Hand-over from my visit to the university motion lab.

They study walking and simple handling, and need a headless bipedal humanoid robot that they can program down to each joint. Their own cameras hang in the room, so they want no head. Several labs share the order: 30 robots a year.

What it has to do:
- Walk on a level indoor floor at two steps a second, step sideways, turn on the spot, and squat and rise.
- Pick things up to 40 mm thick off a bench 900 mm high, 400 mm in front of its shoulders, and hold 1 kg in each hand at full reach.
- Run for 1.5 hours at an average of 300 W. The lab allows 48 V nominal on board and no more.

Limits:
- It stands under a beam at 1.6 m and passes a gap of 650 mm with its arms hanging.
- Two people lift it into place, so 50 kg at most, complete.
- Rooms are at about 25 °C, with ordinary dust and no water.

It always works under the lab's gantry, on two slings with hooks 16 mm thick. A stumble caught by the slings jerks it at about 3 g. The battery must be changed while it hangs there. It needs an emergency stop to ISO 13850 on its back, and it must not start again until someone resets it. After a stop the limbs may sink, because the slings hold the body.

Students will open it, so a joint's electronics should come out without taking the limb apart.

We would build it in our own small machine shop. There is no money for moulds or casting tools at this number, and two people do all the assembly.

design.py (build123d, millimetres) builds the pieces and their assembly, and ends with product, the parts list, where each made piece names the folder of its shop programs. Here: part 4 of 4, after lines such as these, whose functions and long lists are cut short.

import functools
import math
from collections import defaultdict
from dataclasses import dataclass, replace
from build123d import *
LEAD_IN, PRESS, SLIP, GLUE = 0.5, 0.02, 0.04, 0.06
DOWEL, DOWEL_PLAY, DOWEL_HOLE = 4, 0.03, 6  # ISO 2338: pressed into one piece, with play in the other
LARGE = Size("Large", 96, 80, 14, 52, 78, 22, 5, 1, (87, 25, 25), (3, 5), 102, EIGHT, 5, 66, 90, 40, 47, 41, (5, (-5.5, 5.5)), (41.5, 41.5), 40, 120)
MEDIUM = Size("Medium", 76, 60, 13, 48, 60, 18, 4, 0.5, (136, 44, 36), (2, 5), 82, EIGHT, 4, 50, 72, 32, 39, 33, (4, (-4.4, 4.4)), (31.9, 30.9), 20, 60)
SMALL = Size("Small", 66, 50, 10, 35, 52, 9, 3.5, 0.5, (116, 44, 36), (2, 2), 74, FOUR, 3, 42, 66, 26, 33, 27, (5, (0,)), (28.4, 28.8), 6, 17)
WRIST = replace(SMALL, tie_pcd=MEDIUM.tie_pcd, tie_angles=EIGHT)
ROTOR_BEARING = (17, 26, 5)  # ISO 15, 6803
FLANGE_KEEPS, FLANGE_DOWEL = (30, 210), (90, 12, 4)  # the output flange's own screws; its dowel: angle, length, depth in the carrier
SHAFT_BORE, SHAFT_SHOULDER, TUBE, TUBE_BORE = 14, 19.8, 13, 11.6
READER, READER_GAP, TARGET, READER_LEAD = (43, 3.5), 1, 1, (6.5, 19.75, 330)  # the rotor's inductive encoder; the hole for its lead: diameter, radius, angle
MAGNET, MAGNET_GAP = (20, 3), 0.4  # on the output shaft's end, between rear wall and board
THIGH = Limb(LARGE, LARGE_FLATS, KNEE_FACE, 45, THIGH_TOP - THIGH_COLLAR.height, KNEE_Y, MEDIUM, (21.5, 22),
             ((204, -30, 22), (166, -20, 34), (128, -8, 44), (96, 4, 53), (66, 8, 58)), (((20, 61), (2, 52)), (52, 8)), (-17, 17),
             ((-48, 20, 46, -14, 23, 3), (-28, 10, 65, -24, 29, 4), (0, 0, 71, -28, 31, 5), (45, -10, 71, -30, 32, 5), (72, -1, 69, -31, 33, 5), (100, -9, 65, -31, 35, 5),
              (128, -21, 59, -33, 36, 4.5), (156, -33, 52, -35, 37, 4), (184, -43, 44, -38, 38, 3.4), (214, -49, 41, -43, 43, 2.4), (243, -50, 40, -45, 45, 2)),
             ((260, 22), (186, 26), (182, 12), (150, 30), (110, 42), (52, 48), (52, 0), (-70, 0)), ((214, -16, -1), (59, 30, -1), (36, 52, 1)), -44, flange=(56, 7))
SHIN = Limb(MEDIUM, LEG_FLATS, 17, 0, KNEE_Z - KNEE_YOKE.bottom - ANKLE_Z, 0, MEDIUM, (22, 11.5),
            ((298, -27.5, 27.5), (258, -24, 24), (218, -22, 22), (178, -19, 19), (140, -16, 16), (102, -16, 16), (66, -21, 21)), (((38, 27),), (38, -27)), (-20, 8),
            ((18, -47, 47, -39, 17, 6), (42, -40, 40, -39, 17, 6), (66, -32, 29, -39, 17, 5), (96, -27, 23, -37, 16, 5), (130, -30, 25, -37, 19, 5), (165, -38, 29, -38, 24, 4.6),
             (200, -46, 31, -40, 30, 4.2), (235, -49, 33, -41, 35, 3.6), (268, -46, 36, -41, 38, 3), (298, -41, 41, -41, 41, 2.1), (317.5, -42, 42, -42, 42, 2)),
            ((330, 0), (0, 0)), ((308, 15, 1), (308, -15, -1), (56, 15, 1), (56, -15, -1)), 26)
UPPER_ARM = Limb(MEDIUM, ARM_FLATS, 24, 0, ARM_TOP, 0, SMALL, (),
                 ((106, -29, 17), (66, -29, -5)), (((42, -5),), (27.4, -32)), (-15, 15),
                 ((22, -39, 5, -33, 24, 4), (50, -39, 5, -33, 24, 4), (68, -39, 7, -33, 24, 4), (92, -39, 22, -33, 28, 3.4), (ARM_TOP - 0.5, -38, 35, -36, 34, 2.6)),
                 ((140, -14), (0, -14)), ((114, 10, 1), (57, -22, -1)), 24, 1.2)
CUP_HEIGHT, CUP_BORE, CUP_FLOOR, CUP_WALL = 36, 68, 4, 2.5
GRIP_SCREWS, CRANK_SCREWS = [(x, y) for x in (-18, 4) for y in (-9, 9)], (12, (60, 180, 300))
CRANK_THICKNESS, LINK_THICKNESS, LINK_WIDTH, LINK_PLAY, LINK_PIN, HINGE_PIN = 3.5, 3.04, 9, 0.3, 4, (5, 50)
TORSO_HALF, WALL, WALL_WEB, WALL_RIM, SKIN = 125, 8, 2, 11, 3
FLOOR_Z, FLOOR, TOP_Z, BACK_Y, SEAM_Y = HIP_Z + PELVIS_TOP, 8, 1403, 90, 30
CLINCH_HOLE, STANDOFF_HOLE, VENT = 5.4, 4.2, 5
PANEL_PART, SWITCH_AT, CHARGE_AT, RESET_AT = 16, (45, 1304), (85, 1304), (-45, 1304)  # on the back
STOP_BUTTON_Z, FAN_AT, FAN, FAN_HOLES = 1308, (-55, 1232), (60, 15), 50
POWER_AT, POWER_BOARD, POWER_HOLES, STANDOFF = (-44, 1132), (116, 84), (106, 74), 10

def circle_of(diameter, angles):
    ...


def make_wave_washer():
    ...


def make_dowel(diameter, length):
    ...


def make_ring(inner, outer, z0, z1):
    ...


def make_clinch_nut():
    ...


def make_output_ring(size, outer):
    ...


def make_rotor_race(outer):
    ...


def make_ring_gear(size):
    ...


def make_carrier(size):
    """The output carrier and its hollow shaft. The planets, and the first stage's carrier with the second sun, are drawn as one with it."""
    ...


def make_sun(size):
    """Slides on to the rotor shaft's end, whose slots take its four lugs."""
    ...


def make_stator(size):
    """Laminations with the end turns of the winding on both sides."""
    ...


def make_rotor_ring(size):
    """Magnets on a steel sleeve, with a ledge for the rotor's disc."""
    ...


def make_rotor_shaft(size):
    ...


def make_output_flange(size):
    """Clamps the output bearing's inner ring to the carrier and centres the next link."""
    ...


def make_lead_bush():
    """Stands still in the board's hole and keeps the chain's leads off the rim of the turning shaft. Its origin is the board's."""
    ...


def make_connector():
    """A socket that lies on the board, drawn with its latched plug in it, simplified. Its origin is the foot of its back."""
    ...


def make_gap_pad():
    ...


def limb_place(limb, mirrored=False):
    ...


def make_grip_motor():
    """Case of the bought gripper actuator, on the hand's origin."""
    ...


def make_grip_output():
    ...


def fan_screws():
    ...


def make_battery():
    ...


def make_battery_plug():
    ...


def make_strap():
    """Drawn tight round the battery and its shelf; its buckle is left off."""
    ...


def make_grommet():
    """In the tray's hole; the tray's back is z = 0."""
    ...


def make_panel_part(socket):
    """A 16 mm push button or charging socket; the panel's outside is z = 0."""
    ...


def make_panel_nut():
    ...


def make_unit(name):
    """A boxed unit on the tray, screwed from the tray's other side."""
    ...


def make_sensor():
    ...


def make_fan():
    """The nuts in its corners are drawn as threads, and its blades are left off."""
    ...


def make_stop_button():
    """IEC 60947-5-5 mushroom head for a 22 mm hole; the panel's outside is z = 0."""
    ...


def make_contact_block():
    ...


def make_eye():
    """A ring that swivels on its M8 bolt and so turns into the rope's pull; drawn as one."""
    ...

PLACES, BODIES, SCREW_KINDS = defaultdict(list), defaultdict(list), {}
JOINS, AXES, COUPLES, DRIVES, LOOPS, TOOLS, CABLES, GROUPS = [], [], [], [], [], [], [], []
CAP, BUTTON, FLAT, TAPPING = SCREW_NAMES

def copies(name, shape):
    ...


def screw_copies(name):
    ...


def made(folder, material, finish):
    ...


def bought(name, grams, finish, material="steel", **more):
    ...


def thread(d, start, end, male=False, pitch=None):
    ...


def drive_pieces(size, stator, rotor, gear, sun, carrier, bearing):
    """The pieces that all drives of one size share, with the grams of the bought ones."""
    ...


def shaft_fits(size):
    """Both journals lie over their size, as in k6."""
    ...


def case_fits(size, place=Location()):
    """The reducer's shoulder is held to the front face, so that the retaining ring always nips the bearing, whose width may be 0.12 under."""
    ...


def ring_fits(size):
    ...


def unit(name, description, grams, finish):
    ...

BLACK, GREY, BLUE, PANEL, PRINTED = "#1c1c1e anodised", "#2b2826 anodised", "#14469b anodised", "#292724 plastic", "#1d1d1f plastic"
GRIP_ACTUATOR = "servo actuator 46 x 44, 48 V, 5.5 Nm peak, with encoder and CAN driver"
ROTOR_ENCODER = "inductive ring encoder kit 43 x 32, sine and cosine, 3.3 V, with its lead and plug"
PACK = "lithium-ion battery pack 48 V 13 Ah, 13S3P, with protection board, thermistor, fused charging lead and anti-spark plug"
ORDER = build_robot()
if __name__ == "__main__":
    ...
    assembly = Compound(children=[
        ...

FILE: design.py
        *copies("Medium planet carrier", make_carrier(MEDIUM)),  # Medium planet carrier
        *copies("Medium output bearing outer", make_output_ring(MEDIUM, outer=True)),  # Medium output bearing outer
        *copies("Medium output bearing inner", make_output_ring(MEDIUM, outer=False)),  # Medium output bearing inner
        *copies("Medium output flange", make_output_flange(MEDIUM)),  # Medium output flange
        *copies("Small stator", make_stator(SMALL)),  # Small stator
        *copies("Small rotor", make_rotor_ring(SMALL)),  # Small rotor
        *copies("Small rotor shaft", make_rotor_shaft(SMALL)),  # Small rotor shaft
        *copies("Small ring gear", make_ring_gear(SMALL)),  # Small ring gear
        *copies("Small sun gear", make_sun(SMALL)),  # Small sun gear
        *copies("Small planet carrier", make_carrier(SMALL)),  # Small planet carrier
        *copies("Small output bearing outer", make_output_ring(SMALL, outer=True)),  # Small output bearing outer
        *copies("Small output bearing inner", make_output_ring(SMALL, outer=False)),  # Small output bearing inner
        *copies("Small output flange", make_output_flange(SMALL)),  # Small output flange
        *copies("Rotor bearing outer", make_rotor_race(outer=True)),  # Rotor bearing outer
        *copies("Rotor bearing inner", make_rotor_race(outer=False)),  # Rotor bearing inner
        *copies("Rotor encoder", make_ring(ROTOR_BEARING[1] + 6 + GLUE, READER[0], 0, READER[1])),  # Rotor encoder
        *copies("Rotor encoder target", make_ring(SHAFT_SHOULDER + GLUE, READER[0], 0, TARGET)),  # Rotor encoder target
        *copies("Output encoder ring", make_ring(TUBE + GLUE, MAGNET[0], 0, MAGNET[1])),  # Output encoder ring
        *copies("Wave washer", make_wave_washer()),  # Wave washer
        *copies("Gap pad", make_gap_pad()),  # Gap pad
        *copies("Chain connector", make_connector()),  # Chain connector
        *copies("Flange dowel", make_dowel(DOWEL, FLANGE_DOWEL[1])),  # Flange dowel
        *copies("Case dowel", make_dowel(DOWEL, 10)),  # Case dowel
        *copies("Link pin", make_dowel(LINK_PIN, 8)),  # Link pin
        *copies("Hinge pin", make_dowel(*HINGE_PIN)),  # Hinge pin
        *copies("Pelvis dowel", make_dowel(6, 16)),  # Pelvis dowel
        *copies("Clinch nut", make_clinch_nut()),  # Clinch nut
        *copies("Standoff", make_ring(3, STANDOFF_HOLE, 0, STANDOFF)),  # Standoff
        *copies("Gripper actuator", make_grip_motor()),  # Gripper actuator
        *copies("Gripper actuator output", make_grip_output()),  # Gripper actuator output
        *copies("Battery", make_battery()),  # Battery
        *copies("Battery plug", make_battery_plug()),  # Battery plug
        *copies("Computer", make_unit("Computer")),  # Computer
        *copies("CAN adapter", make_unit("CAN adapter")),  # CAN adapter
        *copies("Converter", make_unit("Converter")),  # Converter
        *copies("Contactor", make_unit("Contactor")),  # Contactor
        *copies("Main fuse", make_unit("Main fuse")),  # Main fuse
        *copies("Safety relay", make_unit("Safety relay")),  # Safety relay
        *copies("Brake resistor", make_unit("Brake resistor")),  # Brake resistor
        *copies("Inertial sensor", make_sensor()),  # Inertial sensor
        *copies("Fan", make_fan()),  # Fan
        *copies("Stop button", make_stop_button()),  # Stop button
        *copies("Stop contact block", make_contact_block()),  # Stop contact block
        *copies("Battery strap", make_strap()),  # Battery strap
        *copies("Lead bush", make_lead_bush()),  # Lead bush
        *copies("Grommet", make_grommet()),  # Grommet
        *copies("Power switch", make_panel_part(socket=False)),  # Power switch
        *copies("Reset button", make_panel_part(socket=False)),  # Reset button
        *copies("Charging socket", make_panel_part(socket=True)),  # Charging socket
        *copies("Panel nut", make_panel_nut()),  # Panel nut
        *copies("Lifting eye", make_eye()),  # Lifting eye
        *screw_copies("Countersunk screw M3x8, locking patch"),  # Countersunk screw M3x8, locking patch
        *screw_copies("Countersunk screw M3x10, locking patch"),  # Countersunk screw M3x10, locking patch
        *screw_copies("Countersunk screw M3x45, locking patch"),  # Countersunk screw M3x45, locking patch
        *screw_copies("Countersunk screw M5x16, locking patch"),  # Countersunk screw M5x16, locking patch
        *screw_copies("Countersunk screw M5x20, locking patch"),  # Countersunk screw M5x20, locking patch
        *screw_copies("Countersunk screw M5x30, locking patch"),  # Countersunk screw M5x30, locking patch
        *screw_copies("Cap screw M2.5x6, locking patch"),  # Cap screw M2.5x6, locking patch
        *screw_copies("Cap screw M3x10, locking patch"),  # Cap screw M3x10, locking patch
        *screw_copies("Cap screw M3x16, locking patch"),  # Cap screw M3x16, locking patch
        *screw_copies("Cap screw M3x55, locking patch"),  # Cap screw M3x55, locking patch
        *screw_copies("Cap screw M3x60, locking patch"),  # Cap screw M3x60, locking patch
        *screw_copies("Cap screw M4x16, locking patch"),  # Cap screw M4x16, locking patch
        *screw_copies("Cap screw M4x20, locking patch"),  # Cap screw M4x20, locking patch
        *screw_copies("Cap screw M5x16, locking patch"),  # Cap screw M5x16, locking patch
        *screw_copies("Cap screw M5x20, locking patch"),  # Cap screw M5x20, locking patch
        *screw_copies("Cap screw M6x18, locking patch"),  # Cap screw M6x18, locking patch
        *screw_copies("Button screw M3x8, locking patch"),  # Button screw M3x8, locking patch
        *screw_copies("Button screw M3x10, locking patch"),  # Button screw M3x10, locking patch
        *screw_copies("Button screw M3x25, locking patch"),  # Button screw M3x25, locking patch
        *screw_copies("Button screw M4x8, locking patch"),  # Button screw M4x8, locking patch
        *screw_copies("Button screw M4x10, locking patch"),  # Button screw M4x10, locking patch
        *screw_copies("Button screw M4x14, locking patch"),  # Button screw M4x14, locking patch
        *screw_copies("Button screw M4x16, locking patch"),  # Button screw M4x16, locking patch
        *screw_copies("Tapping screw 2.9x9.5"),  # Tapping screw 2.9x9.5
    ])

    product = {
        "name": "Headless bipedal humanoid robot",
        "yearly": 30,
        "pieces": {
            "Pelvis": made("pelvis", "aluminium 7075-T6", BLUE),
            "Pelvis plate": made("pelvis_plate", "aluminium 6061-T6", BLUE),
            "Floor plate": made("floor_plate", "aluminium 6061-T6", BLACK),
            "Left side wall": made("left_side_wall", "aluminium 6061-T6", GREY),
            "Right side wall": made("right_side_wall", "aluminium 6061-T6", GREY),
            "Air port": made("air_port", "aluminium 6061-T6", GREY),
            "Top beam": made("top_beam", "aluminium 6061-T6", BLACK),
            "Front panel": made("front_panel", "ABS", PANEL),
            "Panel cleat": made("panel_cleat", "ABS", PRINTED),
            "Rear cover": made("rear_cover", "ABS", PANEL),
            "Battery door": made("battery_door", "ABS", PANEL),
            "Left shoulder guard": made("left_shoulder_guard", "ASA", PANEL),
            "Right shoulder guard": made("right_shoulder_guard", "ASA", PANEL),
            "Electronics tray": made("electronics_tray", "aluminium 5052-H32", "aluminium"),
            "Battery box": made("battery_box", "aluminium 5052-H32", "aluminium"),
            "Power board": made("power_board", "FR4", "green"),
            "Driver board": made("driver_board", "FR4", "green"),
            "Hip pitch case": made("hip_pitch_case", "aluminium 6061-T6", GREY),
            "Hip roll case": made("hip_roll_case", "aluminium 7075-T6", BLACK),
            "Hip yaw case": made("hip_yaw_case", "aluminium 6061-T6", BLACK),
            "Shoulder pitch case": made("shoulder_pitch_case", "aluminium 6061-T6", BLACK),
            "Shoulder roll case": made("shoulder_roll_case", "aluminium 7075-T6", BLACK),
            "Arm cylinder": made("arm_cylinder", "aluminium 6061-T6", BLACK),
            "Wrist case": made("wrist_case", "aluminium 7075-T6", BLACK),
            "Large retainer": made("large_retainer", "aluminium 7075-T6", BLACK),
            "Leg retainer": made("leg_retainer", "aluminium 7075-T6", BLACK),
            "Arm retainer": made("arm_retainer", "aluminium 7075-T6", BLACK),
            "Small retainer": made("small_retainer", "aluminium 7075-T6", BLACK),
            "Wrist retainer": made("wrist_retainer", "aluminium 7075-T6", BLACK),
            "Ankle retainer": made("ankle_retainer", "aluminium 7075-T6", BLACK),
            "Knee cover": made("knee_cover", "aluminium 6061-T6", BLACK),
            "Leg cover": made("leg_cover", "aluminium 6061-T6", BLACK),
            "Arm cover": made("arm_cover", "aluminium 6061-T6", BLACK),
            "Hip collar": made("hip_collar", "aluminium 7075-T6", BLUE),
            "Thigh collar": made("thigh_collar", "aluminium 7075-T6", BLACK),
            "Shoulder collar": made("shoulder_collar", "aluminium 7075-T6", BLUE),
            "Upper arm collar": made("upper_arm_collar", "aluminium 7075-T6", BLACK),
            "Wrist collar": made("wrist_collar", "aluminium 7075-T6", BLACK),
            "Hip yoke": made("hip_yoke", "aluminium 7075-T6", BLACK),
            "Knee yoke": made("knee_yoke", "aluminium 7075-T6", BLACK),
            "Shoulder yoke": made("shoulder_yoke", "aluminium 7075-T6", BLACK),
            "Elbow yoke": made("elbow_yoke", "aluminium 7075-T6", BLACK),
            "Wrist yoke": made("wrist_yoke", "aluminium 7075-T6", BLACK),
            "Hip dome": made("hip_dome", "ASA", PRINTED),
            "Knee dome": made("knee_dome", "ASA", PRINTED),
            "Shoulder dome": made("shoulder_dome", "ASA", PRINTED),
            "Arm dome": made("arm_dome", "ASA", PRINTED),
            "Hip crown": made("hip_crown", "ASA", PRINTED),
            "Arm crown": made("arm_crown", "ASA", PRINTED),
            "Left thigh frame": made("left_thigh_frame", "aluminium 7075-T6", BLACK),
            "Right thigh frame": made("right_thigh_frame", "aluminium 7075-T6", BLACK),
            "Shin frame": made("shin_frame", "aluminium 7075-T6", BLACK),
            "Upper arm frame": made("upper_arm_frame", "aluminium 7075-T6", BLACK),
            "Left thigh front shell": made("left_thigh_front_shell", "ASA", PRINTED),
            "Left thigh rear shell": made("left_thigh_rear_shell", "ASA", PRINTED),
            "Right thigh front shell": made("right_thigh_front_shell", "ASA", PRINTED),
            "Right thigh rear shell": made("right_thigh_rear_shell", "ASA", PRINTED),
            "Left shin front shell": made("left_shin_front_shell", "ASA", PRINTED),
            "Left shin rear shell": made("left_shin_rear_shell", "ASA", PRINTED),
            "Right shin front shell": made("right_shin_front_shell", "ASA", PRINTED),
            "Right shin rear shell": made("right_shin_rear_shell", "ASA", PRINTED),
            "Upper arm front shell": made("upper_arm_front_shell", "ASA", PRINTED),
            "Upper arm rear shell": made("upper_arm_rear_shell", "ASA", PRINTED),
            "Ankle bracket": made("ankle_bracket", "aluminium 7075-T6", BLUE),
            "Foot": made("foot", "aluminium 7075-T6", GREY),
            "Sole": made("sole", "rubber NR", "black rubber"),
            "Hand cup": made("hand_cup", "aluminium 6061-T6", BLACK),
            "Palm": made("palm", "ASA", PRINTED),
            "Finger": made("finger", "aluminium 7075-T6", BLACK),
            "Thumb": made("thumb", "aluminium 7075-T6", BLACK),
            "Grip pad": made("grip_pad", "rubber NR", "black rubber"),
            "Crank": made("crank", "aluminium 7075-T6", "aluminium"),
            "Link": made("link", "stainless steel 304", "stainless steel"),
            "Lead bush": made("lead_bush", "ASA", PRINTED),
            "Rotor bearing outer": {"bought": "BEARING 6803"},
            "Rotor bearing inner": {"bought": "BEARING 6803"},
            "Rotor encoder": bought(ROTOR_ENCODER, 4, "green plastic", "FR4"),
            "Rotor encoder target": bought(ROTOR_ENCODER, 2, "green plastic", "FR4"),
            "Output encoder ring": bought("diametric encoder ring magnet 20 x 13 x 3, NdFeB", 4, "nickel"),
            "Wave washer": bought("wave spring washer 25.8 x 22.4 x 0.25, 1.5 free, 35 N at 1", 0.3, "blackened steel", "spring steel"),
            "Gap pad": bought("self-adhesive thermal gap pad 6 x 5 x 3, 6 W/mK, soft", 0.3, "pink rubber", "silicone rubber"),
            "Chain connector": bought("keyed, latching wire-to-board connector, 2 x 40 A for 1.5 to 4 mm2 and 2 signal contacts, crimped and snapped in", 4, "black plastic", "PPS"),
            "Flange dowel": {"bought": "ISO2338 4x12"},
            "Case dowel": {"bought": "ISO2338 4x10"},
            "Link pin": {"bought": "ISO2338 4x8"},
            "Hinge pin": {"bought": "ISO2338 5x50"},
            "Pelvis dowel": {"bought": "ISO2338 6x16"},
            "Clinch nut": {"bought": "CLINCH M4"},
            "Standoff": {"bought": "STANDOFF M3x10"},
            "Gripper actuator": bought(GRIP_ACTUATOR, 170, "black paint", "aluminium", threads=[thread(3, (x, y, CUP_FLOOR - CUP_HEIGHT), (x, y, CUP_FLOOR - CUP_HEIGHT + 7)) for x, y in GRIP_SCREWS]),
            "Gripper actuator output": bought(GRIP_ACTUATOR, 20, "steel", threads=[thread(3, (x, y, 0), (x, y, -6)) for x, y in circle_of(*CRANK_SCREWS)]),
            "Battery": bought(PACK, 3200, "#20252c plastic", "ABS"),
            "Battery plug": bought(PACK, 10, "yellow plastic", "PA6"),
            "Computer": unit("Computer", "embedded computer 12 V 25 W with heat sink", 330, "black paint"),
            "CAN adapter": unit("CAN adapter", "four-channel USB to CAN FD adapter 5 V 1 W", 50, "grey paint"),
            "Converter": unit("Converter", "DC-DC converter 48 V to 12 V 60 W, fused, with remote on/off input", 110, "aluminium"),
            "Contactor": unit("Contactor", "DC contactor 100 A with precharge and mirror contact, coil 12 V 3 W with diode", 190, "black plastic"),
            "Main fuse": unit("Main fuse", "MIDI fuse 60 A 58 V in its holder", 40, "black plastic"),
            "Safety relay": unit("Safety relay", "two-channel emergency stop relay 12 V 2 W with monitored reset, feedback loop and signal contact", 90, "yellow plastic"),
            "Brake resistor": unit("Brake resistor", "aluminium-cased brake resistor 4.7 ohm 50 W, 1200 J in a pulse", 50, "aluminium"),
            "Inertial sensor": bought("nine-axis inertial sensor (IMU), USB 5 V 0.3 W", 20, "red paint", "aluminium"),
            "Fan": bought("fan 60 x 15, 12 V 1.5 W", 35, "black plastic", "PBT", threads=[thread(4, (x - FAN_AT[0], z - FAN_AT[1], 0), (x - FAN_AT[0], z - FAN_AT[1], FAN[1])) for x, z in fan_screws()]),
            "Stop button": bought("emergency stop button, mushroom head 22 mm", 25, "red plastic", "PA6", threads=[thread(22, (0, 0, 0), (0, 0, -13), True, 1)]),
            "Stop contact block": bought("contact block 2 NC 6 A with its ring nut", 20, "yellow plastic", "PA6", threads=[thread(22, (0, 0, -SKIN), (0, 0, -15), False, 1)]),
            "Battery strap": bought("hook-and-loop cinch strap 20 x 500, 400 N", 12, "black cloth", "nylon webbing", flexible=True),
            "Grommet": bought("rubber grommet for a 14 mm hole in 1.5 mm sheet", 1, "black rubber", "rubber NBR"),
            "Power switch": bought("latching push-button switch 16 mm, 1 NO 2 A", 14, "stainless steel", threads=[thread(PANEL_PART, (0, 0, 0), (0, 0, -12), True, 1)]),
            "Reset button": bought("momentary push-button switch 16 mm, 1 NO 2 A", 14, "stainless steel", threads=[thread(PANEL_PART, (0, 0, 0), (0, 0, -12), True, 1)]),
            "Charging socket": bought("two-pole panel socket GX16, 60 V 7 A, shrouded contacts", 14, "nickel", threads=[thread(PANEL_PART, (0, 0, 0), (0, 0, -12), True, 1)]),
            "Panel nut": bought("panel nut M16 x 1", 3, "nickel", threads=[thread(PANEL_PART, (0, 0, -SKIN), (0, 0, -SKIN - 3), False, 1)]),
            "Lifting eye": bought("swivel lifting eye bolt M8, 300 kg in any direction", 95, "blackened steel", threads=[thread(8, (0, 0, 0), (0, 0, -12), True)]),
            **drive_pieces(LARGE, 360, 140, 110, 7, 171, 110),
            **drive_pieces(MEDIUM, 190, 85, 65, 3, 102, 90),
            **drive_pieces(SMALL, 93, 37, 40, 3, 63, 80),
            **{name: {"bought": f"{kind} {'' if kind == TAPPING else 'M'}{d}x{length}", "finish": "blackened steel"} for name, (kind, d, length) in SCREW_KINDS.items()},
        },
        "tolerances": {
            **{f"{size.name} rotor shaft": shaft_fits(size) for size in (LARGE, MEDIUM, SMALL)},
            "Hip pitch case": case_fits(LARGE), "Arm cylinder": case_fits(SMALL), "Wrist case": case_fits(WRIST),
            **{f"{joint} case": case_fits(MEDIUM) for joint in ("Hip roll", "Hip yaw", "Shoulder pitch", "Shoulder roll")},
            **{f"{name} frame": case_fits(limb.size, limb_place(limb, name == "Right thigh")) for name, limb in (("Left thigh", THIGH), ("Right thigh", THIGH), ("Shin", SHIN), ("Upper arm", UPPER_ARM))},
            **{f"{name} retainer": ring_fits(size) for name, size in (("Large", LARGE), ("Leg", MEDIUM), ("Arm", MEDIUM), ("Ankle", MEDIUM), ("Small", SMALL), ("Wrist", WRIST))},
        },
        "bodies": dict(BODIES),
        "joins": JOINS,
        "joints": AXES,
        "loops": LOOPS,
        "couples": COUPLES,
        "drives": DRIVES,
        "tools": TOOLS,
        "balances": True,
        # Rails:
        #   48 V, 60 A: battery (own protection) - main fuse - contactor - power board, on 8 mm2.
        #   48 V limb chains from the power board's 58 V blade fuses: legs 30 A on 4 mm2, arms 15 A on 1.5 mm2, each with a CAN pair.
        #     Leg: hip pitch, hip roll, hip yaw, knee, ankle. Arm: shoulder pitch, shoulder roll, arm yaw, elbow, forearm roll, wrist, gripper.
        #     Every length has a 40 A plug at both ends. It is threaded with one end's contacts bare, and their housing is snapped on afterwards.
        #     The controller holds each limb to its fuse's rating, and to twice that for a second.
        #   Brake: above 57.5 V the power board's chopper, which lives off the motor rail itself, switches in the brake resistor (12 A).
        #   12 V, 5 A: converter, fed ahead of the contactor, for the computer, the fan and the safety relay, which feeds the contactor's coil.
        #     The power switch on the back works the converter's remote input: off, the contactor is open too.
        #   54.6 V, 5 A: from the charging socket on the back to the battery's own fused charging lead.
        #   5 V over USB from the computer: CAN adapter and inertial sensor.
        # Each motor's three phases, thermistor and rotor encoder go through its rear wall to its own driver board, which carries the output encoder's sensor.
        # The gripper's actuator has its own driver. There are no brakes: as their supply falls, the drivers short the windings, so that the limbs sink on to their stops.
        # The stop button's two contacts open the safety relay, and with it the contactor and all drives. The relay watches the contactor's mirror contact,
        # reports to the computer, and closes again only when the reset button on the back is pressed and let go.
        "cables": CABLES,
        "order": ORDER,
        "show": [
            {"move": {"left hip pitch": -50, "left knee": 75, "left ankle": -25, "right hip roll": -4, "left shoulder pitch": 25, "right shoulder pitch": -30, "right elbow": -45}, "seconds": 1},
            {"move": {"left hip pitch": 0, "left knee": 0, "left ankle": 0, "right hip roll": 0, "left shoulder pitch": 0, "right shoulder pitch": 0, "right elbow": 0}, "seconds": 0.7},
            {"move": {"right hip pitch": -50, "right knee": 75, "right ankle": -25, "right hip roll": 12, "right hip yaw": 20, "left hip yaw": 5, "left hip roll": -4, "right shoulder pitch": 25,
                      "left shoulder pitch": -30, "left elbow": -45}, "seconds": 1},
            {"move": {"right hip pitch": 0, "right knee": 0, "right ankle": 0, "right hip roll": 0, "right hip yaw": 0, "left hip yaw": 0, "left hip roll": 0,
                      **{f"{side} {joint}": angle for side in ("left", "right") for joint, angle in (("shoulder pitch", -40), ("shoulder roll", 20), ("elbow", -60), ("wrist", 20), ("gripper", -60))}}, "seconds": 1.2},
            {"move": {"left gripper": 0, "right gripper": 0}, "seconds": 0.5},
            {"move": {"left arm yaw": 25, "right arm yaw": -25, "left forearm roll": 70, "right forearm roll": -70,
                      **{f"{side} {joint}": angle for side in ("left", "right") for joint, angle in (("shoulder pitch", -65), ("elbow", -85), ("wrist", -25))}}, "seconds": 1.2},
            {"move": {joint["joint"]: 0 for joint in DRIVES}, "seconds": 1.2},
        ],
        "spec": {"grams": 37000, "size": [None, None, TOP_Z], "volts": 48, "watts": 300, "run_hours": 1.5},
    }
